**Background**

We sell low-cost camera drones to beginners, who fly indoors and in gardens. They want one that packs into a small carrying case and still stays up long enough to be worth taking out. The product is a foldable camera quadcopter, flown from our existing 2.4 GHz handset with its screen. We plan 100,000 a year.

We are a consumer-electronics and toy factory. We have our own tool room, presses, moulding, machining, finishing, board assembly and packing lines. Outside suppliers cover castings, springs, composites, motors, cells, optics and most catalogue parts.

**Goals**

- Hover for 12 minutes on one charge.
- Carry two 720p nose cameras that look the same way and can be turned in flight from level to straight down within 2 seconds.
- Hold position and height indoors without satellite signals.
- Notice a pale wall 0.4 m away in front, behind and on both sides.
- Fold and unfold by hand, without tools.
- Let the user change the battery by hand, and refuse it upside down.

**Constraints**

- Folded, with propellers on, it fits a case measuring 240 x 110 x 85 mm inside.
- Ready to fly, with propellers turning, it stays within a 350 mm square.
- Take-off mass is below 250 g, the limit for the lightest class of drone.
- It survives a hard landing on any one foot at five times its own weight.
- The battery charges in 5 hours from the handset's micro-USB lead, at 5 V and 0.5 A.
- It is used in dry weather from 0 to 40 °C.
- Factory cost, with battery and without handset, is at most US$25.

## Design

**What 12 minutes asks of the rotors**

I budget 200 g, so each rotor lifts 0.2 × 9.81 / 4 = 0.49 N in hover. With rotors of 126 mm the ideal power is 2.0 W each, 7.9 W in all. Small blades, motors and drives waste much more than that, so I plan on 29 W from the battery, electronics included. Twelve minutes then take 5.8 Wh.

Rotors of 76 mm would make a neater craft, but ideal power rises as the diameter falls. The 29 W becomes about 48 W and the flight about 7 minutes. At the other end, the tail's rounded corner lies about 71 mm from the rear rotor's axis. A tip radius of 63 mm leaves about 8 mm there.

One 1800 mAh lithium cell holds 6.7 Wh, so the flight uses 87 % of it. Two cells in series would halve the current, but would need balancing and a step-up charger on a 5 V lead. The cost aim decides for one cell.

**Folding into 110 mm of width**

The open craft measures 313 x 299 mm over its rotors, so the arms must fold. Swinging them out past nose and tail gives over 260 mm of length, even with the blades turned inward. Folding them along the body at one height lays each front arm outside a rear motor. The body is 43 mm wide, a motor cup 20.7 mm and an arm 9 mm, and the front cup stands 5.9 mm out from its arm. The width becomes 43 + 2 × (20.7 + 9 + 5.9) = 114 mm.

So I stack them: the rear arms fold forward first, low down, and the front arms fold back over them. A rear motor with its blades stands 20.1 mm above the underside of its hinge eye, and the front arm hangs 3.0 mm below its own. That makes 23.1 mm, and I set the pivots 23.3 mm apart in height. A 1 mm land on the hull lifts each front eye to that level. The front arms therefore carry long legs and the rear ones short feet.

Each motor sits 5 mm off the line through its pivot. Without that offset, the folded rear cup would cut about 2 mm into the body's side.

**A hinge that holds in flight and yields in a crash**

Each arm turns on a 9 mm post of the hull. A moulded acetal disc on the post has two sprung fingers, whose bumps drop into grooves of the eye when the arm is open or folded. A steel ball and spring would do the same with more pieces to buy and fit, so cost favours the disc.

I aim for 0.05 N·m of holding torque, still to be tested. The motor's peak reaction is 0.011 N·m. A blow from ahead folds a front arm at 0.05 / 0.068 = 0.7 N at the motor.

The landing case is 5 × 1.96 = 9.8 N on one foot. At the tip of a front leg, 94 mm from the pivot, that is 921 N·mm. If the post took it all, its 65 mm³ section modulus would see 14 MPa. The front arm's neck sees about 15 MPa. ABS yields at about 40 MPa, so it carries both, even doubled at a notch. The couple on the faces above and below the eye is 921 / 12.2 = 75 N, so gussets support the rear hinge lugs.

**Motors and blades**

The motors are bought 1504 brushless outrunners of 4000 rpm/V, driving directly. Their torque constant is 60 / (2π × 4000) = 2.4 mN·m/A. In hover I expect 2.3 A in each motor's windings, which is more than it draws from the battery at part throttle. That gives 5.5 mN·m before losses, against 6.7 rated. Full thrust, estimated at 0.8 N, takes 3.7 A and 8.8 mN·m, against a peak of 10.7. Both ratings are my estimates, in proportion to the stack's length. They lie a fifth above the loads, which leaves room for losses, and full throttle is for short bursts only. A 1503, with a stack of 3 mm instead of 4 mm, is rated about 5 and peaks at 8, so both loads would exceed it. The longer stack costs 1 mm of height and about 1.5 g per motor, which the pivots and the mass budget include.

Each rotor has two blades on shoulder screws. They fling open when spun, and swing back when they strike something. Diagonal rotors turn the same way, so the craft can yaw.

**Looking down, looking round**

A stabilised two-axis camera mount would break the cost aim. One small servo tilts a head that holds both cameras. At 60°/s it covers 90° in 1.5 s. Even 10 g with its centre 10 mm off the axis needs only 1 mN·m of the 5 rated. An optical-flow camera in the belly and a barometer on the main board hold position and height.

For walls, four ranging sensors would cost more than four plain infrared LEDs that flash in turn round one receiver. A small plated cone over the receiver turns level echoes down onto its lens.

**Mouldings for 100,000 a year**

At this volume the structural plastics are injection moulded. ABS serves the shells and arms, in walls of mostly 1.1 to 1.2 mm with draft. The arms are channels open below, which draw straight and take the motor leads; only the front legs need a slide. The rear cover is symmetrical, so one mould serves both sides.

The blades are nylon with 30 % glass, and their edges are 0.75 mm thick so that they fill. The turret's windows and post are polycarbonate that passes infrared. The blade screws are headed and rolled, and the battery contacts are stamped brass.

**Current, leads and plugs**

Full throttle draws 4 × 3.7 A plus about 0.8 A for the electronics, 15.6 A in all. It passes two brass blades into a 20 A socket; the cell is good for 27 A. Each motor has three 24 AWG leads and a 4 A plug. They run inside the arm, leave beside the eye and loop to the main board with slack for the fold. The signal plugs have 2, 3, 4 and 5 ways, so swapped leads can't all be plugged in.

**Building it and getting back in**

1. The nose trim, flow camera, video module and camera head go into the hull.
2. The deck and the main board follow.
3. The detent discs drop onto the posts, and the finished arms are pressed down over them.
4. The leads are plugged in. The canopy, with its turret, closes the body with six screws from below, four of which also clamp the hinges.
5. The battery slides in from the tail, and the blades go on last.

Removing those six screws opens the body. A blade needs one screw. The pack's lower edges are bevelled and the tail opening repeats them, so it won't enter upside down.

**Check against the brief**

- Hover, 12 minutes: to be tested; it takes 87 % of the cell at 29 W, and the motors run at 5.5 mN·m against 6.7 rated. The test is flown at 40 °C too, measuring how hot the windings get.
- Two 720p cameras, 90° within 2 s: met on the servo's rating, 1.5 s.
- Holding position and height: to be tested.
- Pale wall at 0.4 m: to be tested; I expect about 0.5 m.
- Folding without tools: open until the rear blades clear, as told below. The rear arms go first, with the blades laid along the arms.
- Battery by hand, refused upside down: the 2 mm bevels meet the second. Entering bends the latch to a strain of about 1.5 %, above the 1.1 % or so usual for ABS that is bent often, so the tongue must be made thinner or longer, and it needs a life test.
- Case: met, about 210 x 92 x 76 mm in 240 x 110 x 85 mm, with the blades laid along the arms.
- 350 mm square: met, 313 x 299 mm.
- Below 250 g: not shown yet. The 200 g is a budget; bought parts take about 82 g of it, and the mouldings, boards, leads and tapping screws must be added up, to be confirmed by weighing.
- Hard landing: to be tested. Post and neck have margin, but I haven't worked out the rear lugs, which must be done before release.
- Charging in 5 hours: to be tested; 1.8 Ah / 0.5 A = 3.6 h plus the final taper.
- 0 to 40 °C: to be tested. The charger chip sheds 0.65 W at 3.7 V and may slow itself in a hot room, so its cooling must be worked out. A cold cell gives less than 6.7 Wh, so the flight time at 0 °C must be worked out from its discharge curve.
- US$25: not costed; a priced parts list has yet to show it. The single cell, plain tilt, moulded detents, single receiver and shared rear cover serve it.

Some weak spots stay open. The eyes have 0.2 mm of end play, so an arm can tilt about 1° when unloaded, which is 1.3 mm at the motor. Folded, the rear blades lie only about 0.4 mm under the front arms and under the hull's ledge that carries them, and will rub when an arm tilts, so the pivots must stand further apart in height. Halfway through its tilt, the camera's lower edge passes 4 mm above the floor, so it should stay level on grass, and the flight controller must hold it there until take-off.

design.py (build123d, millimetres) builds the pieces and their assembly, and ends with product, the parts list, where each made piece names the folder of its shop programs. Its other words: bodies: what moves as one, the first standing still; joins: how the copies of a body hold; joints: a tree, each at 0 in the pose drawn; after: joints that move first; holds_by: the pair that keeps a setting, or hand, or load; lifted: off the floor for this move; stops: copies that meet at the end of a range; cables: drawn only; order: each copy with the way it comes from, and how far; show: about six seconds of the product at work; comes_out: pulls right out; limbs: a latch, tab or flap that bends as part of its piece; yearly: how many are made in a year; spec: the ratings, loads, sizes and flows of such a product; drives: what moves each axis; balances: it walks, flies, swims or balances. Part 1 of 3:

FILE: design.py
"""Folding camera quadcopter with an avoidance turret. The nose points to -y, the craft's left side to +x."""

import math
from functools import cache

from build123d import *


# Mouldings and their screws
WALL = 1.2
DRAFT = 1
SHUT_OFF = 3.5  # lean of an opening's edge, where the mould's halves shut on each other
COVE, ROOT_COVE = 0.6, 0.3  # radius inside a corner of two walls, and at the root of a rib or boss
PLAY = 0.1
GLUE = 0.04
FIT, SEAT_FIT = 0.2, 0.12  # on the diameter, of what turns and of what is glued in
LEAD_IN = 0.3
GATE_ROOM = (1.8, 0.5)  # width and depth of the notch in a seat that a gate's vestige stands in
PILOT, CLEAR, WELL, BOSS = 1.35, 1.9, 3.6, 4.0  # for thread-forming screws 1.7
SMALL_PILOT, SMALL_CLEAR, SMALL_WELL, SMALL_BOSS = 1.1, 1.6, 3.0, 3.2  # for thread-forming screws 1.4
PLUG_WAY = (7.4, 3.8, 0.8)  # length, width and corner radius of an opening that a signal plug passes

# Canopy. Spine rows: y, crown z, ridge x and z, flank's top x and z
SPINE = [
    (-92, 51.5, 11.4, 51.4, 20.6, 41.5),
    (-74, 55.1, 12.2, 54.7, 20.6, 45.4),
    (-56, 58.2, 13, 57.3, 20.6, 48.6),
    (-38, 59.6, 13, 58.7, 20.6, 49.8),
    (-20, 59.8, 12.9, 59.1, 20.6, 49.8),
    (-2, 59.3, 12.7, 58.7, 20.6, 49.6),
    (16, 58.4, 12.4, 57.7, 20.2, 49.7),
    (34, 57.1, 12, 56.2, 19.4, 49.9),
    (52, 55.2, 11.6, 54.3, 18.3, 50),
]
WAIST = 21.5  # half width of the body
ROOF = 1.75
CREASE_R = 1.5
SHOULDER = [(-92, 50.8), (-74, 51.3), (-56, 53.1), (-38, 54.5), (-20, 54.8), (-2, 54.6)]  # y, z at x = 15
SHOULDER_FALL = 0.11
NOSE_Y, NOSE_BOW, NOSE_LEAN, NOSE_WALL = -86.3, 1.0, 0.38, 1.7
NOSE = [(12.4, NOSE_Y), (28.6, -72.6), (30.2, -61), (31.3, -47), (31.3, -29.6), (19, -10.6)]
BROW_Z, CHIN_Z, CLEVIS_Z = 48.3, 38.4, 24.1
SEAM = [(-100, CHIN_Z), (-14, CHIN_Z), (-8, 32.3), (24, 29.6), (25.5, CLEVIS_Z), (70, CLEVIS_Z)]  # y, z
TAIL_Y = 53.2
PROFILE = [(-88.5, 20), (-88.5, 49), (-83.5, 53.6), (-70, 66), (36, 66), (44.5, 56.4), (49, 50.6), (TAIL_Y, CLEVIS_Z), (TAIL_Y + 0.1, 20)]  # y, z
CLEVIS = [(15, 20.3), (32.6, 35.4), (30.8, TAIL_Y - 0.1), (15, TAIL_Y - 0.1)]
HOOD_Z, HOOD_FALL, HOOD_BEVEL = 34.2, 0.28, 1.8
TAIL_RECESS, RECESS_DEPTH = [(10.6, -24), (10.2, 42.5)], 0.5
DIAMOND_AT, DIAMOND_ALONG, DIAMOND_ACROSS = (27.6, -55.7), (1.05, 4.0), (-1.95, 3.85)
DIAMOND_ROWS = [range(0, 6), range(0, 5), range(0, 5), range(1, 5), range(1, 6)]
BLIND_RANKS, BLIND_DEPTH, BOSS_PAD = (4, 5), 0.6, 10.8  # the diamonds over the hinge's boss have a floor
LOUVRE_Y, LOUVRE_PITCH, LOUVRE_W, LOUVRE_X, LOUVRE_STEP, LOUVRE_SINK = -29.8, 3.6, 2.2, (14.6, 19.8), 0.65, 0.8
BUTTON_AT, BUTTON_D, BUTTON_SEAT_Z = (0, -1.5), 5.2, 56.2
BUTTON_FLOAT = 0.4  # under the canopy, so that no sum of tolerances holds the switch down
BUTTON_GRIP, BUTTON_PRESS = 3, 0.06  # on the switch's plunger
LIGHT_SLIT = [(-9.2, -2.8), (0, -8.6), (9.2, -2.8)]
NOSE_PANEL, PANEL_SINK = [(9.3, -90), (8.9, -83.3), (4.8, -56.3)], 0.7
SIDE_PANEL, PANEL_RISE, PANEL_SEAT = [(13.7, -3.6), (20.2, -4.6), (19.7, 16), (18.4, 43.5), (13, 44.5)], 1.25, 0.35
PANEL_BEVEL, PANEL_GROOVE = 0.45, 0.35
PANEL_PEGS, PEG_D = [(16.6, 3), (15.9, 33)], 1.8

# Nose trim
GRILLE = [(11.4, 39.2), (12.3, 42.8), (11.2, BROW_Z)]  # x, z
GRILLE_SLOTS, GRILLE_PITCH, GRILLE_GAP = 4, 2, 1
LAMP_X, LAMP_Y, LAMP_Z = 21.8, -77.2, 42.9
LAMP_WINDOW_D, RING_D, RING_T, LENS_D, LED_BACK = 8.9, 7.9, 1.0, 5.6, 4.8
BEZEL_D, BEZEL_RIM, BEZEL_T, BEZEL_LEAN = 11.5, 0.95, 1.3, 0.27
LAMP_TAIL = [(13.2, 38.7), (LAMP_X - 1, 37.6), (LAMP_X - 3, 48.3), (13.2, 42.3)]  # x, z

# Hull
HULL_FRONT, BELLY_Z, BILGE = -58.2, 12.2, 3.6
NOSE_SCREW, NOSE_POST_D, NOSE_POST_Z, NOSE_SEAT = (25.3, -56), 6, 41.4, 39.8
DECK_Z, DECK_Y, DECK_HALF = 30.2, (-30, 50.6), 19.6
DECK_SCREWS = [(13.5, -19), (18.55, 29.3)]
HULL_TABS, CANOPY_TABS, TAB_W, TAB_H = [(20, -4), (19.9, 14)], [(20.1, 2), (20.1, 8)], 1.3, 3.6  # outer x and y of the tabs that lock the side seam
RAIL_X, RAIL_Z = 18.2, 19  # the bay's side rails: outer face, and height ahead of the rear hinges
CLIP_AT, CLIP_L = (18.7, 44), 3.6  # the deck's clip for a rear motor's leads
FLOW_Y, FLOW_SIDE, FLOW_H = -37, 8.2, 4.6
VIDEO_Z, VIDEO_SIZE, VIDEO_HOLES = 20.5, (30, 30), (25, 25)

# Fold hinges, measured from the underside of the arm's tongue
FOLD, SPREAD, CRANK = 120, 32, 5
HINGE_LAND = 1  # under the front eyes, so that the front arms fold over the rear rotors
FRONT_PIVOT, REAR_PIVOT = (25.8, -38.3, CHIN_Z + HINGE_LAND + PLAY), (26.8, 39.9, 16.2)
EYE_R, TONGUE = 6.1, 7.8
PIVOT_D, PIVOT_TOP, PIVOT_SEAT, PIVOT_SCREW = 9.2, TONGUE + PLAY, 5.3, 6  # the eye's bore, the post's top, the screw's seat and length
HINGE_BOSS, DOWEL_D, DOWEL_Z = 5.4, 3.5, 6.9  # the canopy's boss and its end, which stands in the post
STOP_H, STOP_R, STOP_FROM, STOP_ANGLE, TOOTH_R = 2.2, (6.45, 8), 290, 26, 7.6  # the hull's block that the eye's tooth meets when folded
HEEL_X, HEEL_W, BUTTRESS = -1.5, 1.3, (4.2, 2)  # the arm's heel and the hull's rib that it meets when open
DISC_R, DISC_T, SLOT_Y = 3.8, 1.2, 2.7  # the detent's plate, and the floor of the post's slots for its fingers
FINGER = [(2.85, 4, 3.6, 0), (3.45, 4.25, 3.3, -7.3)]  # inner and outer y, width, z under the plate
BUMP_H, GROOVE_H, GROOVE_DEPTH, PRELOAD = 1.2, 2.4, 0.5, 0.2  # flanks of 45 degrees let go at about 0.05 N m either way
BUMP_LEAD = 0.4  # a ramp of 45 degrees on top of each bump, down which the eye goes on

# Arms, along x from the pivot; the covers' screws from the motor's axis, the rear ones on both sides of the foot
FRONT_ARM = dict(length=83, flare=20, ramp=(15.8, 19.4), ridge=(17.3, 21.5), crest=(-1.8, 3.7), cover=8, screws=(-54, -37, -20))
REAR_ARM = dict(length=80, flare=9, ramp=(19.4, 25.4), ridge=(14.8, 17.8), crest=(-3.7, 2.0), cover=10, screws=(-54, -16, 6.1))
ARM_HALF, ARM_WALL, ARM_LOW, ARM_CREASE, ARM_TOP = 4.5, 1.1, -3.0, 8.2, 10.6
ARM_EDGE_R = 1
NECK_X, NECK_WALL = (4, 19), 2.3  # thicker walls where the arm is shallow
CUP_R, CUP_BORE_R, CUP_TOP, SEAT_Z = 10.35, 9.25, 6.7, 3.4
SEAT_T, NEST_R, NEST_H, COVER_WELL_H = 2.2, 5.4, 0.6, 2.4  # the motor's seat and the wedges on it that locate the base
LEAD_D, LEAD_Z = 1.1, 3.8  # 24 AWG; the lowest of the three in the arm's neck
LEAD_EXIT = [(-5, -8.3), (3, -8.3), (3, -0.7), (-5, -6.5)]  # the channel's mouth, between heel and eye
LEG_ANGLE = -20
LEG = [(5.8, 9.3, 4.3, 5.8), (5.8, 13.3, 4.5, 1.8), (5.8, 13.4, 4.6, ARM_LOW), (6.6, 10.9, 3.0, -FRONT_PIVOT[2])]  # inner and outer radius, half width, z
FOOT_TOP, FOOT_TIP = 7.2, 4.6

# Motors 1504, from the base's mounting face
MOTOR_H, BELL_D, BELL_SKIRT_Z, BELL_TOP_T, BELL_RELIEF = 11.6, 18, 2.8, 2.5, 0.5
MOTOR_BASE_T, MOTOR_HOLES_R, MOTOR_CLOCK = 1.8, 5.5, 38
STATOR_D, STACK, STACK_Z, TEETH, MAGNETS, TUBE_D, SHAFT_D, BEARING_D, BEARING_W = 15, 4, 3.7, 9, 12, 5.4, 1.5, 4, 2
BLADE_PIVOT_R = 5.6

# Blades. Rows: x from the pivot, leading edge y and z, trailing edge y and z, thickness
BLADE = [
    (1.5, 1.7, 3.9, -2, 3.2, 2),
    (4, 2.5, 4.1, -3.3, 2.7, 1.9),
    (7, 3.8, 4.4, -5.7, 1.9, 1.6),
    (12, 4.9, 4.6, -8.6, 1, 1.3),
    (19, 4.4, 4.5, -10.8, 0.6, 1.2),
    (29, 2.8, 3.9, -12.3, 0.5, 1.1),
    (40, 0.8, 3.1, -12.5, 0.7, 1.1),
    (49, -1.2, 2.5, -11.6, 1, 1.1),
    (54, -2.6, 2.2, -10.5, 1.2, 1),
    (57, -4, 2, -9.4, 1.3, 1),
]
BLADE_SWING = (-125, 138)  # until it meets its twin's root
TIP_R = 1.5
BLADE_EDGE, CAMBER = 0.75, 0.045  # edges that fill
ROOT_D, ROOT_H, ROOT_WAIST = 6.2, 5.1, 3.4
SHOULDER_D, SHOULDER_L, BLADE_HEAD_D, BLADE_HEAD_H, BLADE_THREAD_L = 3.2, 3.9, 4.2, 1.2, 2.5

# Turret, from the middle of its underside
TURRET_AT = (0, -36.8, 60.5)
TURRET, TURRET_R, TURRET_H, TURRET_SPLIT = (22.4, 30.2), 4, 10.2, 4.7
POD_X, POD_Z = 14.3, 5.5
POD = [(9.2, 20, 9, 2.8), (11.2, 13.6, 10.6, 2.9), (12.8, 10.4, 10.3, 3.2), (POD_X, 8.2, 8.9, 3.6)]  # x, width, height, corner radius
WINDOW_D, POST_D, POST_H = 5.4, 5.4, 5.3
WINDOW_BACK, WINDOW_FLANGE, POST_BORE, POST_WALL, MIRROR_RIM, MIRROR_H = 1.95, 0.3, 3.1, 1.1, -1.6, 1.35
BOOT, BOOT_WALL, BOOT_SQUEEZE = (7.4, 8.4), 0.8, 0.35  # inside; it seals the receiver off from the emitters, from board to ceiling
LED_L, LED_LEGS, LED_BEND, LED_HOLE = 5.16, 2.54, 1.3, 0.9  # 3 mm LEDs; the emitters' legs are bent down into the board
PLINTH = (17.5, 25)
SPRUE_AT, SPRUE_ROOM = (-3.5, 0), 5  # the canopy's gate on the plinth, and the hole in the turret's floor that its vestige stands in
TURRET_SCREWS, SPIGOT_AT, TURRET_LEAD = [(5.6, -8.6), (-5.6, 8.6)], (4, 5.8), (4, 7.6)
TURRET_LEAD_HOLES = [(0.85, -0.85), (-0.85, -0.85), (0.85, 0.85), (-0.85, 0.85)]
TURRET_BOARD, TURRET_BOARD_T, TURRET_BOARD_Z = (18.6, 24.6), 0.8, 1.9

# Camera, from the tilt axis
TILT_AT, TILT = (0, -73.8, 21.2), (-90, 0)
HEAD_HALF, HEAD_R, HEAD_FACE, FACE_T, PANE = 12, 13.3, 11.7, 2.7, 1.15
FACE_BAR, FACE_LEDGE, FACE_SINK = (-1.6, 0.8), 1, 0.4  # the two lenses lie in recesses behind the pane, with a bar between them
HEAD_WAIST = [(HEAD_HALF - 2.6, -HEAD_R), (HEAD_HALF, 2.6 - HEAD_R), (HEAD_HALF, HEAD_R - 2), (HEAD_HALF - 2, HEAD_R)]  # x, z
FACE = [(6, -12.3), (9.1, -8.3), (9.1, 9.2), (7.2, 11.4)]  # x, z
LENS_Z = (5.6, -5.8)
HEAD_SCREWS = [(7, 7.8), (-7, -7.8)]
CHEEK_X, CHEEK_R, CHEEK_BACK, CHEEK_EDGE_R = (12.3, 20.3), 10, 13.9, 2
CHEEK_SCREW, CHEEK_SEAT, TRUNNION_D, TRUNNION_X = (15.7, 5.1), 5.5, 7, 10.4
CRADLE_T, CAMERA_WIRE, PLUG_WINDOW = 1.3, (-15.3, -1.5), (-13.6, 0.1)
CHEEK_TONGUE = (-5.4, -3)  # z; it stands in a notch of the cradle, so that the cheek can't turn on its screw
MODULE_SIDE, HEAD_DOWEL, HEAD_SEAT = 8, 0.8, 1.9
SERVO_X, SERVO_W, SERVO_Z, SPLINE_D, SPLINE_FLATS = (-4.2, 9.6), 6.2, (-10.2, 3.3), 3.8, 3.0

# Battery
PACK_HALF, PACK_Y, PACK_Z, PACK_WALL = 16.5, (-14, 59), (13.9, 30.0), 1.1
CELL, CELL_Y, CELL_LEAD_Y = (30, 52, 11), 31.1, -2
PACK_KEY = 2  # bevel of the lower edges, which the door repeats: upside down the pack is refused
LATCH_Y, LATCH_Z, LATCH_T, LATCH_FILLET, LATCH_HALF, LATCH_PLAY, LATCH_SWING = 37, 33.7, (1.45, 1.2), 0.6, 10, 0.2, 6.2
BARB_Y, BARB_HALF, BARB_H = (46.8, 50.1), 4, 1.2
CHARGER_Z, CHARGER, CHARGER_Y, CHARGER_SCREWS, USB_Y = 23, (30, 18), -3.7, [(-11.5, -9.5), (-11.5, 2), (11.5, -9.5)], -0.7
CHARGE_LAMP = (-2.6, 3.5)
CONTACT_X, CONTACT_Y, CONTACT_Z, CONTACT_T, CONTACT_W, CONTACT_TIP = 3, -18.5, 26.3, 0.8, 2.8, -7.5
TANG_PITCH, TANG_W, TANG_L, TANG_HOLE = 5, 1.3, 2, 1.6

# Main board
BOARD_Z, BOARD_T, BOARD_HALF, BOARD_Y = 35, 1.0, 16.5, (-42, 43)
BOARD_SCREWS, ANTENNA_AT = [(0, -27.5), (13.4, 4.5), (-13.4, 4.5), (0, 32.5)], (0, 28.4)
MOTOR_SOCKETS = [(10.5, -30), (-10.5, -30), (10.5, 38.5), (-10.5, 38.5)]
SIGNAL_SOCKETS = [(x, -39.2) for x in (-12.5, -4.5, 4, 12)]  # servo, video, turret, lamps
SIGNAL_WAYS = [3, 5, 4, 2]  # no two alike, so that the leads can't be swapped
SIGNAL_NAMES = ["Three-way signal", "Five-way signal", "Signal", "Two-way signal"]
SWITCH_H, SWITCH_TRAVEL, PLUNGER_D = 9.5, 0.25, 3.5
BAROMETER_AT, FOAM_SIDE, FOAM_R, FOAM_T = (11, -2.6), 6, 1, 4

UP = (Align.CENTER, Align.CENTER, Align.MIN)
DOWN = (Align.CENTER, Align.CENTER, Align.MAX)


def outline(half):
    """A symmetric outline from its +x half."""
    return [*half, *((-x, y) for x, y in reversed(half))]


def both(*places):
    """Each place and its twin on the other side."""
    return [(side * x, *rest) for x, *rest in places for side in (1, -1)]


def polar(r, angle):
    return r * math.cos(math.radians(angle)), r * math.sin(math.radians(angle))


def slope(angle):
    return math.tan(math.radians(angle))


def figure(points, r=0, inset=0):
    """A polygon, drawn in by inset, with its corners rounded."""
    with BuildSketch() as sketch:
        Polygon(*points, align=None)
        if inset:
            offset(amount=-inset, kind=Kind.INTERSECTION)
        if r:
            fillet(sketch.vertices(), r)
    return sketch.sketch


def prism(sketch, start, end, taper=0, plane=Plane.XY):
    """A sketch extruded along the plane's normal; it narrows toward end by the taper."""
    with BuildPart() as solid:
        with BuildSketch(plane.offset(start)):
            add(sketch)
        extrude(amount=end - start)
        if taper:
            way = plane.z_dir * (end - start)
            draft(solid.faces().filter_by(lambda face: abs(face.normal_at().dot(plane.z_dir)) < 0.1), Plane(plane.offset(start).origin, z_dir=way), taper)
    return solid.part


def across(sketch, x0=-60, x1=60, taper=0):
    """A sketch in (y, z), extruded along x."""
    return prism(sketch, x0, x1, taper, Plane.YZ)


def along(sketch, y0=-110, y1=110, taper=0):
    """A sketch in (x, z), extruded along y."""
    return prism(sketch, -y0, -y1, taper, Plane.XZ)


def block(x, y, z):
    """A box between two values on each axis."""
    with BuildPart() as solid:
        with Locations((sum(x) / 2, sum(y) / 2, sum(z) / 2)):
            Box(abs(x[1] - x[0]), abs(y[1] - y[0]), abs(z[1] - z[0]))
    return solid.part


def pins(places, d, tip, root, taper=0, plane=Plane.XY):
    """Round bosses or cores, d across at the tip and drafted toward the root."""
    radii = (d / 2, d / 2 + abs(root - tip) * slope(taper))
    with BuildPart(plane.offset(min(tip, root))) as solid:
        with Locations(*places):
            if taper:
                Cone(*(radii if tip < root else radii[::-1]), abs(root - tip), align=UP)
            else:
                Cylinder(d / 2, abs(root - tip), align=UP)
    return solid.part


def pins_y(places, d, tip, root, taper=0):
    """The same along y, at places (x, z)."""
    return pins(places, d, -tip, -root, taper, Plane.XZ)


def pins_x(places, d, tip, root, taper=0):
    """The same along x, at places (y, z)."""
    return pins(places, d, tip, root, taper, Plane.YZ)


def rounded(width, length, r, at=(0, 0)):
    with BuildSketch() as sketch:
        with Locations(at):
            RectangleRounded(width, length, r) if r else Rectangle(width, length)
    return sketch.sketch


def gate_room(edge, x=0):
    """The notch for a gate's vestige, in the edge of a seat at y = edge."""
    width, depth = GATE_ROOM
    return rounded(width, 2 * depth, ROOT_COVE, (x, edge))


def sector(r, start, size):
    with BuildSketch() as sketch:
        with BuildLine():
            CenterArc((0, 0), r, start, size)
            Polyline(polar(r, start + size), (0, 0), polar(r, start))
        make_face()
    return sketch.sketch


def turned(points):
    """A profile (r, z) revolved about z."""
    with BuildPart() as solid:
        with BuildSketch(Plane.XZ):
            Polygon(*points, align=None)
        revolve()
    return solid.part


def bosses(places, d, tip, root, taper=0):
    """Pins that stand on a flat wall at z = root, with a cove round their foot."""
    r, height = d / 2, tip - root
    foot, way = r + abs(height) * slope(taper), math.copysign(1, height)
    with BuildPart() as boss:
        with BuildSketch(Plane.XZ) as half:
            Polygon((0, -way * LEAD_IN), (foot + COVE, -way * LEAD_IN), (foot + COVE, 0), (foot, 0), (r, height), (0, height), align=None)
            fillet(half.vertices().sort_by_distance((foot, 0))[0], ROOT_COVE)
        revolve()
    return [boss.part.moved(Location((x, y, root))) for x, y in places]


def pilot(depth):
    """The hole for a thread-forming screw 1.7, with its lead-in at z = 0."""
    r = PILOT / 2
    return turned([(0, 0), (r + 0.2, 0), (r, LEAD_IN), (r, depth), (0, depth)])


def other_hand(piece, plane=Plane.YZ):
    with BuildPart() as twin:
        add(piece)
        mirror(about=plane, mode=Mode.REPLACE)
    return twin.part


def pair(shape):
    return [shape, other_hand(shape)]


# Skin of the body


@cache
def spine(wall=0.0, roof=0.0):
    """The long hump from nose to tail, drawn in by wall at the sides and by roof on top."""
    with BuildPart() as solid:
        for y, crown, ridge_x, ridge_z, flank_x, flank_z in SPINE:
            ridge, flank, foot = (ridge_x - 0.3 * wall, ridge_z - roof), (flank_x - wall, flank_z - 0.8 * wall), (WAIST + 0.15 - wall, CLEVIS_Z - 2)
            with BuildSketch(Plane.XZ.offset(-y * 1.01)) as section:
                with BuildLine():
                    Polyline(*outline([ridge, flank, foot]))
                    ThreePointArc((-ridge[0], ridge[1]), (0, crown - roof), ridge)
                make_face()
                fillet(section.vertices().filter_by_position(Axis.Y, CLEVIS_Z, 70), CREASE_R)
        loft()
    return solid.part


@cache
def shoulder_roof(drop=0.0):
    """All under the sloping tops of the two shoulders."""
    with BuildPart() as solid:
        for y, z in SHOULDER:
            with BuildSketch(Plane.XZ.offset(-y)):
                Polygon(*outline([(6, z - drop - 1.5), (10, z - drop + 5 * SHOULDER_FALL), (36, z - drop - 21 * SHOULDER_FALL), (36, 30)]), align=None)
        loft()
    return solid.part


def nose_plan(inset=0.0):
    with BuildSketch() as plan:
        with BuildLine():
            Polyline(*outline(NOSE))
            ThreePointArc((-NOSE[0][0], NOSE_Y), (0, NOSE_Y - NOSE_BOW), NOSE[0])
        make_face()
        if inset:
            offset(amount=-inset, kind=Kind.INTERSECTION)
        fillet(plan.vertices().filter_by_position(Axis.Y, -80, -20), 1.5)
    return plan.sketch


@cache
def ahead_of_face(back=0.0, top=BROW_Z, lean=NOSE_LEAN):
    """All ahead of the leaning nose face, or of a face that far behind it."""
    (x0, y0), (x1, y1) = NOSE[:2]
    with BuildPart() as solid:
        with BuildSketch(Plane.XY.offset(top)):
            with Locations((0, back + 0.15 + lean * (BROW_Z - top))):
                Polygon(*outline([(2 * x1 - x0, -110), (2 * x1 - x0, 2 * y1 - y0), (x0, y0)]), align=None)
        extrude(amount=(top - 30) * math.hypot(1, lean), dir=(0, lean, -1))
    return solid.part


@cache
def hood(wall=0.0):
    """The upper lug of the left clevis."""
    with BuildPart() as solid:
        add(prism(figure(CLEVIS, inset=wall), CLEVIS_Z - 1, 40, DRAFT))
        split(bisect_by=Plane((WAIST, 0, HOOD_Z - wall), z_dir=(HOOD_FALL, 0, 1)), keep=Keep.BOTTOM)
        fillet(solid.edges().filter_by(lambda e: e.center().X > 25 and abs((e % 0).Z) > 0.9), 4 - wall)
        rim = solid.faces().sort_by(Axis.Z)[-1].edges().filter_by(lambda e: e.center().X > WAIST - 3)
        chamfer(rim, HOOD_BEVEL - wall / 2)
        if wall == WALL:
            fillet(solid.edges().filter_by(lambda e: e.center().X > WAIST - 3 and e.center().Z > CLEVIS_Z + 3 and abs((e % 0.5).Z) < 0.4), COVE)
    return solid.part


@cache
def skin(wall=0.0):
    """The canopy as one solid; with a wall, the room inside it."""
    with BuildPart() as shoulders:
        add(prism(nose_plan(wall), CHIN_Z - 1, 62, 0.7))
        add(shoulder_roof(wall), mode=Mode.INTERSECT)
        if wall == WALL:
            split(bisect_by=Plane.YZ)
            fillet(shoulders.edges().filter_by(lambda e: e.center().Z > BROW_Z and e.center().X > NOSE[0][0] + 3), COVE)
            mirror(about=Plane.YZ)
    with BuildPart() as solid:
        add(spine(wall, wall * ROOF / WALL))
        add(across(figure(PROFILE, inset=wall)), mode=Mode.INTERSECT)
        if wall == WALL:
            fillet(solid.edges().filter_by(lambda e: e.center().Y > TAIL_RECESS[1][1] and e.center().Z > CLEVIS_Z + 1), COVE)
        with BuildPart(mode=Mode.SUBTRACT):
            add(block((-40, 40), (-100, -64), (10, 70)))
            add(prism(nose_plan(wall), CHIN_Z - 1, 62, 0.7), mode=Mode.SUBTRACT)
        for wings, foot in ((shoulders.part, BROW_Z), (pair(hood(wall)), CLEVIS_Z + 3)):
            add(wings)
            if not wall:  # no notch along their tops
                fillet(solid.edges(Select.NEW).filter_by_position(Axis.Z, foot, 70).sort_by(SortBy.LENGTH)[-2:], COVE)
    return solid.part


@cache
def below_seam():
    return across(figure([(SEAM[0][0], -20), *SEAM, (SEAM[-1][0], -20)]))


def shoulder_z(x, y):
    """Height of the shoulder's top."""
    (y0, z0), (y1, z1) = next((a, b) for a, b in zip(SHOULDER, SHOULDER[1:]) if y < b[0])
    return z0 + (z1 - z0) * (y - y0) / (y1 - y0) - SHOULDER_FALL * (x - 15)


def over_louvres(margin, wall=0.0):
    """All over the three louvres and a margin round them, down to the sunk slats; with a wall, down to the slats' underside."""
    (x0, x1), y0, y1 = LOUVRE_X, LOUVRE_Y - LOUVRE_W / 2, LOUVRE_Y + 2 * LOUVRE_PITCH + LOUVRE_W / 2
    with BuildPart() as room:
        add(prism(figure([(x0, y0), (x1, y0), (x1 + 2 * LOUVRE_STEP + 0.2, y1 - LOUVRE_W), (x1 + 2 * LOUVRE_STEP, y1), (x0, y1)], 0.6, -margin), 50, 62))
        add(skin(wall).moved(Location((0, 0, -LOUVRE_SINK))), mode=Mode.SUBTRACT)
    return room.part


@cache
def vents():
    """Cores of the left shoulder's diamond vents, which grow toward the tail, and of its sunk louvres."""
    (ax, ay), (bx, by) = DIAMOND_ALONG, DIAMOND_ACROSS
    with BuildPart() as cores:
        for i, row in enumerate(DIAMOND_ROWS):
            for j in row:
                x, y = DIAMOND_AT[0] + i * ax + j * bx, DIAMOND_AT[1] + i * ay + j * by
                size = min(0.42 + 0.055 * (i + j), 0.63) / 2  # webs of 1 mm
                reach = 1.1 if row is DIAMOND_ROWS[-1] else size
                corners = [(x + a * ax + b * bx, y + a * ay + b * by) for a, b in ((-size, -size), (reach, -size), (reach, size), (-size, size))]
                blind = i + j in BLIND_RANKS and row is not DIAMOND_ROWS[-1]
                with BuildSketch(Plane.XY.offset(shoulder_z(x, y) - (BLIND_DEPTH if blind else WALL + BLIND_DEPTH + 0.5))):
                    add(figure(corners, 0.2))
                    add(nose_plan(WALL + 0.25), mode=Mode.INTERSECT)  # the rim keeps a whole wall
                extrude(amount=8)
        for k in range(3):
            x0, x1 = LOUVRE_X[0], LOUVRE_X[1] + k * LOUVRE_STEP
            add(prism(rounded(x1 - x0, LOUVRE_W, 0.4, ((x0 + x1) / 2, LOUVRE_Y + k * LOUVRE_PITCH)), 50, 61))
        add(over_louvres(0.2))
    return cores.part


def front_slot():
    """The opening in which the left front arm swings."""
    top = FRONT_PIVOT[2] + PIVOT_TOP
    return prism(figure([(21.7, -53.5), (40, -53.5), (40, -6.7), (21.7, -18.5)], inset=-0.2), CHIN_Z - 1, top, SHUT_OFF)


def bay_half(z):
    return PACK_HALF + FIT + (z - PACK_Z[0]) * slope(0.7)


def battery_door(front=46):
    """The opening in the tail, a notch in hull and canopy that is widest at their seam, with the key below and the latch's way above."""
    sill, key, top, latch = PACK_Z[0] - PLAY, PACK_Z[0] - PLAY + PACK_KEY, LATCH_Z + LATCH_PLAY, LATCH_HALF + LATCH_PLAY + 0.1
    return along(figure(outline([(bay_half(key) - PACK_KEY, sill), (bay_half(key), key), (bay_half(key) + (CLEVIS_Z - key) * slope(SHUT_OFF), CLEVIS_Z),
                                 (bay_half(sill), DECK_Z), (latch + (top - DECK_Z) * slope(SHUT_OFF), DECK_Z), (latch, top)])), front, 70)


def side_panel_plan(more=0.0):
    front_in, front_out, middle, rear_out, rear_in = SIDE_PANEL
    with BuildSketch() as plan:
        with BuildLine():
            ThreePointArc(front_out, middle, rear_out)
            Polyline(rear_out, rear_in, front_in, front_out)
        make_face()
        fillet(plan.vertices(), 0.9)
        if more:
            offset(amount=more)
    return plan.sketch


def nose_panel_plan(inset=0.0):
    return figure(outline(NOSE_PANEL), 1.2, inset)


@cache
def panel_seat():
    """The shallow pocket of the left shoulder panel."""
    with BuildPart() as pocket:
        add(prism(side_panel_plan(SEAT_FIT), 45, 62))
        add(spine().moved(Location((0, 0, -PANEL_SEAT - GLUE))), mode=Mode.SUBTRACT)
    return pocket.part


def hinge_boss():
    """Clamps the detent on the post, and its end stands in the post. Its rib ties it to wall and roof and lies over the eye's inner rim"""
    seat, r, rim = PIVOT_TOP + DISC_T, DOWEL_D / 2, -PIVOT_D / 2
    rib = [(-EYE_R - 0.3, 20), (-EYE_R, PIVOT_TOP), (rim, PIVOT_TOP), (rim + 0.1, seat + 0.3), (EYE_R, seat + 0.3), (EYE_R, 20)]
    with BuildPart() as boss:
        add(turned([(0, DOWEL_Z), (r - LEAD_IN, DOWEL_Z), (r, DOWEL_Z + LEAD_IN), (r, seat), (HINGE_BOSS / 2, seat), (HINGE_BOSS / 2 + 0.1, 20), (0, 20)]))
        with BuildPart():
            add(prism(rounded(20, 1.3, 0), PIVOT_TOP, 20, -0.5))
            add(along(figure(rib), -2, 2), mode=Mode.INTERSECT)
    return boss.part


def seam_z(y):
    (y0, z0), (y1, z1) = next((a, b) for a, b in zip(SEAM, SEAM[1:]) if y < b[0])
    return z0 + (z1 - z0) * (y - y0) / (y1 - y0)


def canopy_tab(x, y):
    """A rib of the canopy's side wall that reaches down behind the hull's"""
    tip, top = seam_z(y) - TAB_H / 2, 52
    with BuildPart() as tab:
        add(prism(rounded(6, TAB_W, 0, (x, y)), tip, top, -0.5))
        add(along(figure([(x - TAB_W, tip), (x - LEAD_IN, tip), (x, tip + 2 * LEAD_IN), (x, top), (x - TAB_W - 0.25, top)])), mode=Mode.INTERSECT)
    return tab.part


@cache
def make_canopy():
    x, y, z = TURRET_AT
    with BuildPart() as pad:  # under the blind diamonds
        add(block((16, 32), (FRONT_PIVOT[1] - BOSS_PAD / 2, FRONT_PIVOT[1] + BOSS_PAD / 2), (CHIN_Z, 56)))
        add(shoulder_roof(WALL + BLIND_DEPTH), mode=Mode.SUBTRACT)
    with BuildPart() as inside:
        add([hinge_boss().moved(Location(pivot)) for pivot in (FRONT_PIVOT, REAR_PIVOT)])
        add([pad.part, over_louvres(1.2, WALL), *(canopy_tab(*at) for at in CANOPY_TABS)])
        add(pins([NOSE_SCREW], BOSS, NOSE_POST_Z, 60, 0.5))
        mirror(about=Plane.YZ)
        add(pins([BUTTON_AT], BUTTON_D + 3, BUTTON_SEAT_Z, 60))
        add(skin(WALL / 2), mode=Mode.INTERSECT)
    with BuildPart() as recess:
        add(prism(figure(outline(TAIL_RECESS), 3.5), 50, 62))
        add(spine().moved(Location((0, 0, -RECESS_DEPTH))), mode=Mode.SUBTRACT)
    with BuildPart() as canopy:
        add(skin())
        add(recess.part, mode=Mode.SUBTRACT)
        add(prism(rounded(*PLINTH, 3, (x, y)), z - 3, z))
        add(skin(WALL), mode=Mode.SUBTRACT)
        with BuildPart(mode=Mode.SUBTRACT) as hollow:
            add(prism(rounded(PLINTH[0] - 2.4, PLINTH[1] - 2.4, 1.8, (x, y)), z - 4, z - WALL))
            fillet(hollow.faces().sort_by(Axis.Z)[-1].edges(), ROOT_COVE)
        for cut in (*pair(front_slot()), below_seam(), ahead_of_face(NOSE_WALL + GLUE), battery_door()):
            add(cut, mode=Mode.SUBTRACT)
        add(inside.part)
        for cut in (*pair(vents()), *pair(panel_seat())):
            add(cut, mode=Mode.SUBTRACT)
        add(prism(nose_panel_plan(), 45, 62), mode=Mode.SUBTRACT)
        add(pins(both(*PANEL_PEGS), PEG_D + SEAT_FIT, 48, 62), mode=Mode.SUBTRACT)
        for px, py, level in both(FRONT_PIVOT, REAR_PIVOT):
            add(pilot(PIVOT_SEAT + PIVOT_SCREW + 0.6 - DOWEL_Z).moved(Location((px, py, level + DOWEL_Z))), mode=Mode.SUBTRACT)
        add([pilot(5.2).moved(Location((*at, NOSE_POST_Z))) for at in both(NOSE_SCREW)], mode=Mode.SUBTRACT)
        add(prism(spigot_plan(1 + PLAY), -4, 1).moved(Location(TURRET_AT)), mode=Mode.SUBTRACT)
        add(pins([(x + dx, y + dy) for dx, dy in TURRET_SCREWS], CLEAR, 56, 62), mode=Mode.SUBTRACT)
        r = BUTTON_D / 2 + FIT
        add(turned([(0, 0), (r + 0.5, 0), (r, 0.7), (r, 6), (0, 6)]).moved(Location((*BUTTON_AT, BUTTON_SEAT_Z))), mode=Mode.SUBTRACT)
        with BuildSketch(Plane.XY.offset(56.5)):
            with BuildLine():
                FilletPolyline(*LIGHT_SLIT, radius=2)
            trace(line_width=1)
        extrude(amount=5, mode=Mode.SUBTRACT)
    return canopy.part


@cache
def nose_panel_skin(sink):
    """The spine's top and bevel, lowered."""
    with BuildPart() as solid:
        add(spine().moved(Location((0, 0, -sink))))
        add(across(figure(PROFILE)).moved(Location((0, 0, -sink / 2))), mode=Mode.INTERSECT)
    return solid.part


def make_nose_panel():
    with BuildPart() as flange:  # glued under the roof
        add(prism(nose_panel_plan(-1.2), 48, 62))
        add(block((-20, 20), (-80, -50), (40, 62)), mode=Mode.INTERSECT)
        add(spine().moved(Location((0, 0, -ROOF - GLUE))), mode=Mode.INTERSECT)
    with BuildPart() as hollow:
        add(block((-20, 20), (NOSE_Y + NOSE_WALL + 0.6, -50), (40, 62)))
        add(spine().moved(Location((0, 0, -ROOF - 1))), mode=Mode.INTERSECT)
    with BuildPart() as panel:
        add(prism(nose_panel_plan(PLAY), BROW_Z, 62))
        add(prism(nose_plan(0.2), 40, 62), mode=Mode.INTERSECT)
        add(nose_panel_skin(PANEL_SINK), mode=Mode.INTERSECT)
        add(flange.part)
        add(hollow.part, mode=Mode.SUBTRACT)
    return panel.part


@cache
def make_left_panel():
    with BuildPart() as grooves:
        add(prism(figure([(12, 12), (22, 9), (22, 9.7), (12, 12.7)]), 45, 62))
        add(prism(rounded(0.5, 11.4, 0.2, (15.2, 5.7)), 45, 62))
        add(spine().moved(Location((0, 0, PANEL_RISE - PANEL_GROOVE))), mode=Mode.SUBTRACT)
    with BuildPart() as pegs:
        add(pins(PANEL_PEGS, PEG_D, 48, 62))
        add(spine().moved(Location((0, 0, 0.2))), mode=Mode.INTERSECT)
        add(spine().moved(Location((0, 0, -2.6))), mode=Mode.SUBTRACT)
    with BuildPart() as panel:
        add(prism(side_panel_plan(), 45, 62))
        add(spine().moved(Location((0, 0, PANEL_RISE))), mode=Mode.INTERSECT)
        chamfer(panel.edges().filter_by(lambda e: min(end.Z for end in e.vertices()) > 46), PANEL_BEVEL)
        add(spine().moved(Location((0, 0, -PANEL_SEAT))), mode=Mode.SUBTRACT)
        add(grooves.part, mode=Mode.SUBTRACT)
        add(pegs.part)
    return panel.part


def make_right_panel():
    return other_hand(make_left_panel())


def make_power_button():
    """A cap that is pressed on the switch's plunger, whose top is z = 0; the canopy goes on over it"""
    seat = BUTTON_SEAT_Z - BOARD_Z - BOARD_T - SWITCH_H
    r, flange, bore = BUTTON_D / 2, seat - BUTTON_FLOAT, (PLUNGER_D - BUTTON_PRESS) / 2
    return turned([(1.3, 0), (bore, 0), (bore, LEAD_IN - BUTTON_GRIP), (bore + 0.2, -BUTTON_GRIP), (r + 0.05, -BUTTON_GRIP), (r + 0.2, flange - 1),
                   (r + 1.3, flange - 1), (r + 1.3, flange), (r, flange), (r, seat + 2.5), (r - 0.3, seat + 2.8), (0, seat + 2.9), (0, seat + 1.7),
                   (1.15, seat + 1.7)])


# Hull


@cache
def tub(wall=0.0):
    """The lower body as one solid; with a wall, the room inside it."""
    half, floor, bilge = WAIST + 0.05, BELLY_Z + wall, BILGE - 0.6 * wall
    plan = figure(outline([(half - 3, HULL_FRONT), (half, HULL_FRONT + 4.5), (half, TAIL_Y + 0.2)]), inset=wall)
    with BuildPart() as solid:
        add(prism(plan, CHIN_Z + 1, floor, 0.7))
        chamfer(solid.faces().sort_by(Axis.Z)[0].edges().filter_by(lambda e: e.center().Y < 40), bilge)
        if wall == WALL:
            fillet(solid.edges().filter_by_position(Axis.Z, 0, CHIN_Z), COVE)
    return solid.part


def arm_places():
    """Pivot and hand of each arm: front left, front right, rear left, rear right. An arm of hand 1 folds anticlockwise."""
    (fx, fy, fz), (rx, ry, rz) = FRONT_PIVOT, REAR_PIVOT
    return [((fx, fy, fz), -SPREAD, 1), ((-fx, fy, fz), 180 + SPREAD, -1), ((rx, ry, rz), SPREAD, -1), ((-rx, ry, rz), 180 - SPREAD, 1)]


def pivot_post():
    """The post that an arm of hand 1 turns on, slotted for the detent's fingers where bending strains it least, and the stop beside it"""
    r, socket, slot = (PIVOT_D - FIT) / 2, (DOWEL_D + FIT) / 2, FINGER[0][2] + SEAT_FIT
    with BuildPart() as post:
        add(turned([(0, -0.5), (r + 0.25, -0.5), (r + 0.25, -PLAY), (r, LEAD_IN - PLAY), (r - 0.07, PIVOT_TOP - LEAD_IN), (r - 0.07 - LEAD_IN, PIVOT_TOP),
                    (socket + 0.2, PIVOT_TOP), (socket, PIVOT_TOP - LEAD_IN), (socket, DOWEL_Z - FIT), (0, DOWEL_Z - FIT)]))
        add([prism(rounded(slot, 4, 0.3, (0, side * (SLOT_Y + 1.93))), PIVOT_TOP, LEAD_IN, 0.5) for side in (1, -1)], mode=Mode.SUBTRACT)
        with BuildSketch(Plane.XY.offset(-0.5)):
            add(sector(STOP_R[1], STOP_FROM, STOP_ANGLE))
            Circle(STOP_R[0], mode=Mode.SUBTRACT)
        extrude(amount=STOP_H + 0.5)
    return post.part


@cache
def buttress():
    """The rib that the heel of an open arm of hand 1 meets, and its web to the hull's wall"""
    (length, width), near = BUTTRESS, HEEL_W - ARM_HALF - CRANK
    with BuildPart() as rib:
        add(prism(rounded(length, width, 0.3, (HEEL_X - length / 2, near - width / 2)), STOP_H, -FRONT_PIVOT[2], -0.5))
        add(prism(rounded(4, WALL, 0, (HEEL_X + 1, near - width / 2)), -PLAY, -FRONT_PIVOT[2], -0.5))
    return rib.part


def grille_outline(inset=0.0):
    return figure(outline(GRILLE), inset=inset)


def lamp_outline():
    """The teardrop window of the left lamp, open up to the canopy's brow."""
    r = LAMP_WINDOW_D / 2
    with BuildSketch() as eye:
        with Locations((LAMP_X, LAMP_Z)):
            Circle(r)
        add(figure([(13.8, 39.3), (LAMP_X + 1, LAMP_Z - r + 0.2), (LAMP_X + 3.6, LAMP_Z + 2), (LAMP_X + 1.2, BROW_Z + 0.5),
                    (LAMP_X - 2, BROW_Z + 0.5), (13.8, 41.9)], 0.8))
    return eye.sketch


def cheek_screws():
    return both((CHEEK_SCREW[0], TILT_AT[2] + CHEEK_SCREW[1]))


def video_screws():
    return both(*[(VIDEO_HOLES[0] / 2, FLOW_Y + k * VIDEO_HOLES[1] / 2) for k in (1, -1)])


def screw_wells():
    """Place and seat height of the three shell screws on the left."""
    return [(p[:2], p[2] + PIVOT_SEAT) for p in (FRONT_PIVOT, REAR_PIVOT)] + [(NOSE_SCREW, NOSE_SEAT)]


CRADLE_Y = TILT_AT[1] + CHEEK_BACK + CRADLE_T  # the hull's pad for the camera


def clevis_slot():
    """Where the left rear arm swings, over the lower lug."""
    return prism(figure([(24.2, 20), (40, 20), (40, 60), (24.2, 60)]), REAR_PIVOT[2] - PLAY, CLEVIS_Z + 1, -SHUT_OFF)


def clevis_room():
    return prism(figure(CLEVIS, 1, WALL), CLEVIS_Z + 8, REAR_PIVOT[2] - PLAY, DRAFT)


def plug_window():
    """For the camera's leads with their plugs on, through cradle and hull"""
    return along(rounded(*PLUG_WAY, PLUG_WINDOW), CHEEK_BACK + 4, CHEEK_BACK - 1, -0.5)


def rib_root(rib, x, y, z):
    """A rib and the tub's wall within a box, with a cove where the two meet"""
    with BuildPart() as root:
        add(block(x, y, z))
        with BuildPart(mode=Mode.SUBTRACT) as room:
            add(tub(WALL))
            add(block(x, y, z), mode=Mode.INTERSECT)
            add(rib, mode=Mode.SUBTRACT)
            corners = room.edges(Select.NEW)
            for axis, (low, high) in zip((Axis.X, Axis.Y, Axis.Z), (x, y, z)):
                corners = corners.filter_by_position(axis, low + PLAY, high - PLAY)
            fillet(corners, ROOT_COVE)
    return root.part

def bay_side():
    """The battery bay's left rail, which rises to the deck and walls the rear motor's leads off, its end wall, and what carries the deck"""
    rise, end = DECK_SCREWS[1][1], DECK_Y[1]
    rail = [(PACK_Y[0] - 0.5, 10), (PACK_Y[0] - 0.5, RAIL_Z), (rise - 0.2, RAIL_Z), (rise, DECK_Z), (end, DECK_Z), (end + 0.2, CLEVIS_Z - 1),
            (TAIL_Y, CLEVIS_Z - 1), (TAIL_Y, 10)]
    bay = along(figure(outline([(bay_half(z), z) for z in (-30, DECK_Z + 1)])), PACK_Y[0] - 1, 60)
    stop = across(figure([(PACK_Y[0] - 1.4, 10), (PACK_Y[0], 10), (PACK_Y[0] - 0.1, RAIL_Z), (PACK_Y[0] - 1.3, RAIL_Z)]), 0, 25)
    with BuildPart() as wall:
        add(across(figure(rail), PACK_HALF, 20))
        add(along(figure([(0, 10), (RAIL_X, 10), (RAIL_X - 0.2, DECK_Z), (0, DECK_Z)])), mode=Mode.INTERSECT)
        add(bay, mode=Mode.SUBTRACT)
    with BuildPart() as side:
        for x, y in HULL_TABS:
            rib = prism(rounded(9, TAB_W + 0.4, 0, (PACK_HALF + 4, y)), 10, DECK_Z, 0.5)
            add([rib, rib_root(rib, (RAIL_X - 0.4, WAIST), (y - 2, y + 2), (BELLY_Z, DECK_Z))])
            tip = DECK_Z + TAB_H
            tab = [(x - TAB_W, DECK_Z), (x, DECK_Z), (x - 0.05, tip - LEAD_IN), (x - LEAD_IN, tip), (x - TAB_W + 0.05, tip)]
            with BuildPart():
                add(prism(rounded(9, TAB_W, 0, (x, y)), DECK_Z, tip, 0.6))
                add(along(figure(tab)), mode=Mode.INTERSECT)
        add(bosses(DECK_SCREWS, SMALL_BOSS + 0.3, DECK_Z, BELLY_Z + WALL, 0.5))
        add(other_hand(buttress(), Plane.XZ).moved(Location(REAR_PIVOT, SPREAD)))
        add(bay, mode=Mode.SUBTRACT)
        add([wall.part, rib_root(wall.part, (PACK_HALF - 1, WAIST), (PACK_Y[0] - 0.3, end), (BELLY_Z, REAR_PIVOT[2] - 0.4))])
        add(rib_root(stop, (0, WAIST), (PACK_Y[0] - 2.5, PACK_Y[0] + 1), (BELLY_Z, RAIL_Z)))
    return side.part


@cache
def make_hull():
    floor, lug = BELLY_Z + WALL, REAR_PIVOT[2] - PLAY
    with BuildPart() as chin:
        add(prism(nose_plan(), CHIN_Z, CHIN_Z - ROOF, 35))
        split(bisect_by=Plane((0, HULL_FRONT, CHIN_Z - ROOF), z_dir=(0, slope(0.7), 1)))  # draft for the slide
        add(prism(nose_plan(), CHIN_Z, BROW_Z, 0.7))
        with BuildPart(mode=Mode.SUBTRACT) as behind:
            add(block((-40, 40), (-100, 0), (CHIN_Z, 60)))
            add(ahead_of_face(NOSE_WALL, 60), mode=Mode.SUBTRACT)
            fillet(behind.edges(Select.NEW).group_by(Axis.Z)[0], COVE)
        with BuildPart(mode=Mode.SUBTRACT):  # no cove where the canopy's wall stands
            add(pair(block((NOSE[1][0] - 0.8, 40), (-100, 0), (CHIN_Z, 60))))
            add(ahead_of_face(NOSE_WALL, 60), mode=Mode.SUBTRACT)
        add(ahead_of_face(0, 60), mode=Mode.SUBTRACT)
        add(block((-40, 40), (SEAM[1][0] - 1, 0), (CLEVIS_Z, BROW_Z)), mode=Mode.SUBTRACT)  # ends before the seam falls
        add(along(grille_outline(), -100, -70), mode=Mode.SUBTRACT)
        add(pair(along(lamp_outline(), -100, -60)), mode=Mode.SUBTRACT)
    with BuildPart() as clevis:
        add(prism(figure(CLEVIS, 4), CLEVIS_Z, lug - 1.3, DRAFT))
        chamfer(clevis.faces().sort_by(Axis.Z)[0].edges(), 0.6)
        add(clevis_slot(), mode=Mode.SUBTRACT)
        gusset = figure([(17.8, BELLY_Z + 0.3), (29.5, lug - 1.3), (29.5, lug - 0.5), (17.8, lug - 0.5)])  # under the lug
        add([along(gusset, y - 0.7, y + 0.7) for y in (REAR_PIVOT[1] - 3.4, REAR_PIVOT[1] + 3.4)])
    with BuildPart() as land:  # carries the left front eye and its stop
        add(pins([FRONT_PIVOT[:2]], 2 * STOP_R[1] + 1, FRONT_PIVOT[2] - PLAY, CHIN_Z - 0.3))
        add(block((WAIST - 1, NOSE[3][0] - 0.3), (-60, -20), (CHIN_Z - 1, BROW_Z)), mode=Mode.INTERSECT)
    with BuildPart() as ribs:
        add(bay_side())
        stay = buttress().moved(Location(FRONT_PIVOT, -SPREAD))
        add([stay, rib_root(stay, (13, 19), (-49, -40), (BELLY_Z, 16))])
        add(block((9, 10.2), (PACK_Y[0], 55), (10, PACK_Z[0] - PLAY)))
        with BuildPart(mode=Mode.INTERSECT):
            add([tub(WALL / 2), block((0, WAIST), (HULL_FRONT, 0), (CHIN_Z, BROW_Z))])
            add(block((RAIL_X, WAIST), (REAR_PIVOT[1], DECK_Y[1]), (lug - WALL / 2, CLEVIS_Z)))  # the rear heel's rib stands out on the lug
    with BuildPart() as hull:
        add(tub())
        add(below_seam(), mode=Mode.INTERSECT)
        add(block((-WAIST - 1.5, WAIST + 1.5), (HULL_FRONT + 1, SEAM[1][0] - 6), (CHIN_Z - ROOF, CHIN_Z - 1)))  # the chin's root
        fillet(hull.edges(Select.NEW).group_by(Axis.Z)[0], COVE)
        add([chin.part, *pair(clevis.part)])
        add(along(figure(outline([(18, 16.5), (18.4, CHIN_Z - 1)])), CRADLE_Y, HULL_FRONT + 1))
        fillet(hull.edges(Select.NEW).filter_by(Axis.X).sort_by(Axis.Z)[-1], COVE)
        add(tub(WALL), mode=Mode.SUBTRACT)
        add(pair(clevis_room()), mode=Mode.SUBTRACT)
        add(pair(ribs.part))
        add(battery_door(DECK_Y[1] + 0.6), mode=Mode.SUBTRACT)  # behind the rails, which guide the pack
        add(pair(land.part))
        add(pair(pivot_post().moved(Location(FRONT_PIVOT, -SPREAD))))
        add(pair(other_hand(pivot_post(), Plane.XZ).moved(Location(REAR_PIVOT, SPREAD))))
        add(bosses(both(NOSE_SCREW), NOSE_POST_D, NOSE_POST_Z, CHIN_Z))
        for place, seat in screw_wells():
            add(pins(both(place), WELL, seat, seat - 9, 0.5), mode=Mode.SUBTRACT)
            add(pins(both(place), CLEAR, seat, seat + 3), mode=Mode.SUBTRACT)
        add(pins(both(*DECK_SCREWS), SMALL_PILOT, DECK_Z - 4.6, DECK_Z), mode=Mode.SUBTRACT)
        add(bosses(video_screws(), SMALL_BOSS, VIDEO_Z, floor, 0.5))
        add(pins(video_screws(), SMALL_PILOT, VIDEO_Z - 5, VIDEO_Z), mode=Mode.SUBTRACT)
        add(prism(rounded(FLOW_SIDE + 3.1, FLOW_SIDE + 3.1, 1, (0, FLOW_Y)), floor - 0.5, floor + 2))
        fillet(hull.edges(Select.NEW), ROOT_COVE)
        add(prism(rounded(FLOW_SIDE + SEAT_FIT, FLOW_SIDE + SEAT_FIT, 0.3, (0, FLOW_Y)), floor, floor + 3), mode=Mode.SUBTRACT)
        add(pins([(0, FLOW_Y)], 4.6, floor, BELLY_Z, 30), mode=Mode.SUBTRACT)
        with BuildSketch(Plane.XY.offset(BELLY_Z)):  # belly vents
            with Locations((0, FLOW_Y)):
                with GridLocations(17, 3.2, 2, 6):
                    SlotOverall(5, 1.4)
            with Locations((0, 18)):
                with GridLocations(1, 4, 1, 11):
                    SlotOverall(13, 1.6)
        extrude(amount=WALL, mode=Mode.SUBTRACT)
        add(pins_y(cheek_screws(), BOSS - 0.1, TILT_AT[1] + CHEEK_SEAT + WALL, CRADLE_Y + 0.3, 0.5))
        add(pins_y(cheek_screws(), PILOT, TILT_AT[1], CRADLE_Y - 1), mode=Mode.SUBTRACT)
        add(plug_window().moved(Location(TILT_AT)), mode=Mode.SUBTRACT)
    return hull.part


def make_deck():
    """Roof of the battery bay, located by the hull's tabs and open over the latch; it carries the main board"""
    top, rail, (clip_x, clip_y), latch = DECK_Z + WALL, RAIL_X - 0.2, CLIP_AT, LATCH_HALF + 2 * LATCH_PLAY
    ear = clip_x + LEAD_D / 2 + WALL
    with BuildPart() as deck:
        with BuildSketch(Plane.XY.offset(DECK_Z)):
            Polygon(*outline([(PACK_HALF, DECK_Y[0]), (PACK_HALF, -14), (DECK_HALF, -11), (DECK_HALF, 26.8), (DECK_HALF + 0.9, 28.6),
                              (DECK_HALF + 0.9, 31.5), (rail, 33), (rail, clip_y - 3.3), (ear, clip_y - 3), (ear, clip_y + 3.3), (rail, clip_y + 3.3),
                              (rail, DECK_Y[1]), (latch, DECK_Y[1]), (latch, LATCH_Y - 2)]), align=None)
            with Locations((0, 17)):
                with GridLocations(11, 13, 2, 2):
                    Rectangle(8, 10, mode=Mode.SUBTRACT)
            with Locations(*both(*DECK_SCREWS)):
                Circle(SMALL_CLEAR / 2, mode=Mode.SUBTRACT)
            for tabs, play in ((HULL_TABS, PLAY), (CANOPY_TABS, 0.4)):
                with Locations(*both(*tabs)):
                    Rectangle(2 * (TAB_W + play), TAB_W + play, mode=Mode.SUBTRACT)
            with Locations(*both(CLIP_AT)):
                SlotOverall(CLIP_L, LEAD_D + 0.05, rotation=90, mode=Mode.SUBTRACT)
                Rectangle(LEAD_D - 0.2, 3.4, align=(Align.CENTER, Align.MIN), mode=Mode.SUBTRACT)
            with Locations(*both((CONTACT_X, (CONTACT_Y + CONTACT_TIP) / 2))):
                Rectangle(CONTACT_T + 0.7, CONTACT_TIP - CONTACT_Y + CONTACT_W + 0.2, mode=Mode.SUBTRACT)
        extrude(amount=WALL)
        add(pins(BOARD_SCREWS, SMALL_BOSS + 0.4, BOARD_Z, top, DRAFT))
        add(pins(BOARD_SCREWS, SMALL_PILOT, DECK_Z, BOARD_Z), mode=Mode.SUBTRACT)
        add(pins([BUTTON_AT, *both((14.5, MOTOR_SOCKETS[2][1]))], 2, BOARD_Z, top, DRAFT))  # take the push on the switch and on the rear plugs
        back = CONTACT_Y - CONTACT_W / 2 - PLAY
        add(across(figure([(back - 1.1, DECK_Z), (back - 1, CONTACT_Z - 1.5), (back - 0.1, CONTACT_Z - 1.5), (back, DECK_Z)]), -5, 5))  # backs the blades
    return deck.part


# Nose trim


def grille_slots():
    with BuildSketch() as slots:
        with Locations((0, (GRILLE[0][1] + BROW_Z) / 2)):
            with GridLocations(1, GRILLE_PITCH, 1, GRILLE_SLOTS):
                Rectangle(30, GRILLE_GAP + 0.1)
        add(grille_outline(1.1), mode=Mode.INTERSECT)
    return [along(slot, -88, -78, 0.6) for slot in slots.faces()]


def make_grille():
    with BuildPart() as flange:  # behind the nose wall
        add(block((-NOSE[0][0], NOSE[0][0]), (-90, -75), (GRILLE[0][1] + 0.05, BROW_Z - 0.05)))
        add(ahead_of_face(NOSE_WALL + GLUE, 60), mode=Mode.SUBTRACT)
    with BuildPart() as grille:
        add(along(grille_outline(SEAT_FIT / 2), -79, -90, 0.6))
        add(ahead_of_face(-0.5, 60), mode=Mode.SUBTRACT)
        add(flange.part)
        add(ahead_of_face(NOSE_WALL + 1.4, 60), mode=Mode.INTERSECT)
        add(grille_slots(), mode=Mode.SUBTRACT)
    return grille.part


@cache
def lamp_dish():
    """The hollow round the lamp, and the scoop that runs into it from the grille's side."""
    axis = [(LAMP_X, LAMP_Z)]
    with BuildPart() as dish:
        add(pins_y(axis, RING_D + 1.6, LAMP_Y, LAMP_Y - 9, 22))
        add(along(figure([(14.6, 40.3), (LAMP_X - 2, 40), (LAMP_X - 2, 44.6), (14.6, 41.7)], 0.5), LAMP_Y + 1, LAMP_Y - 9, -DRAFT), mode=Mode.INTERSECT)
        add(pins_y(axis, RING_D + FIT, LAMP_Y, LAMP_Y - 9, 4))
    return dish.part


@cache
def make_left_lamp_pod():
    """A teardrop bezel on the nose's face, with a rim round the lamp; its back plugs the hull's window."""
    axis = [(LAMP_X, LAMP_Z)]
    disc = pins_y(axis, BEZEL_D - 0.2, LAMP_Y - 9, LAMP_Y + 9, DRAFT)
    with BuildPart() as rim:
        add(disc)
        add(pins_y(axis, BEZEL_D - 2 * BEZEL_RIM - 0.3, LAMP_Y + 9, LAMP_Y - 9, DRAFT), mode=Mode.SUBTRACT)
        add(ahead_of_face(-BEZEL_T - 0.1, 60, BEZEL_LEAN), mode=Mode.SUBTRACT)
        split(bisect_by=Plane.XZ.offset(RING_T + 0.6 - LAMP_Y), keep=Keep.BOTTOM)
    with BuildPart() as bezel:
        add([along(figure(LAMP_TAIL, 1), LAMP_Y + 5, LAMP_Y - 10, 0.6), disc])
        add(ahead_of_face(-BEZEL_T, 60), mode=Mode.SUBTRACT)
        add(rim.part)
        add(ahead_of_face(-GLUE, 60), mode=Mode.INTERSECT)
    with BuildPart() as barrel:
        add(pins_y(axis, RING_D + FIT, LAMP_Y, LAMP_Y + 9, DRAFT))
        add(ahead_of_face(NOSE_WALL + 1, 60), mode=Mode.INTERSECT)
        add(pins_y(axis, LENS_D + 1, LAMP_Y + LED_BACK, LAMP_Y + 0.5, DRAFT))
    with BuildPart() as pod:
        add(along(lamp_outline(), LAMP_Y - 9, LAMP_Y + 12, 0.6))
        add(ahead_of_face(-BEZEL_T / 2, 60), mode=Mode.SUBTRACT)
        add(ahead_of_face(NOSE_WALL + 2.4, BROW_Z - PLAY), mode=Mode.INTERSECT)
        add(bezel.part)
        add(lamp_dish(), mode=Mode.SUBTRACT)
        add(barrel.part)
        add(pins_y(axis, LENS_D + SEAT_FIT, LAMP_Y + 1.4, LAMP_Y - 1), mode=Mode.SUBTRACT)
        add(along(gate_room(LAMP_Z - LENS_D / 2, LAMP_X), LAMP_Y, LAMP_Y + 1.4), mode=Mode.SUBTRACT)  # behind the ring
        add(pins_y(axis, 3 + SEAT_FIT, LAMP_Y, LAMP_Y + 10), mode=Mode.SUBTRACT)
        add(pins_y(axis, 4.6, LAMP_Y + LED_BACK, LAMP_Y + 15, DRAFT), mode=Mode.SUBTRACT)
    return pod.part


def make_right_lamp_pod():
    return other_hand(make_left_lamp_pod())


def make_lamp_ring():
    bore, r = (LENS_D + SEAT_FIT) / 2, RING_D / 2
    return turned([(bore, 0), (r, 0), (r, RING_T - 0.3), (r - 0.3, RING_T), (bore, RING_T)])


def make_lamp_lens():
    r = LENS_D / 2
    with BuildPart() as lens:
        add(turned([(1.7, -1.4), (r - 0.2, -1.4), (r, -1.2), (r, RING_T - 0.1), (1.9, RING_T - 0.1), (1.7, 0.6), (0, 0.6), (0, -0.4), (1.7, -0.4)]))
        with Locations((0, 0, -1.9)):
            Sphere(3, arc_size1=50, align=None)
    return lens.part


# Arms. Each is drawn with hand 1: the pivot at the origin, the motor at (length, -CRANK)


def arm_flanks(arm):
    """From the far side's end round the motor's end to the eye."""
    near, far = ARM_HALF - CRANK, -ARM_HALF - CRANK
    return [(arm["length"], far), (arm["length"], near), (arm["flare"], near), polar(EYE_R - 0.01, 70 if arm["flare"] > 15 else 42)]


def arm_plan(arm, inset=0.0):
    far = -ARM_HALF - CRANK
    with BuildSketch() as plan:
        add(figure([(HEEL_X, far + HEEL_W), (HEEL_X, far), *arm_flanks(arm), (-2, 0), polar(EYE_R - 0.01, 208)], inset=inset))
        if not inset:
            Circle(EYE_R)
    return plan.sketch


def neck_plan(more=0.0):
    return rounded(NECK_X[1] - NECK_X[0] + 2 * more, 30, 0, (sum(NECK_X) / 2, 0))


def neck_channel(arm, less=0.0):
    return figure([(-NECK_WALL, -ARM_HALF - CRANK), *arm_flanks(arm), (-NECK_WALL, EYE_R - 2)], inset=NECK_WALL + less)


def neck_walls(arm, more=0.0):
    """The plan of all but the wire channel, along the arm's neck"""
    with BuildSketch() as plan:
        add(neck_plan(more))
        add(neck_channel(arm, more), mode=Mode.SUBTRACT)
    return plan.faces()
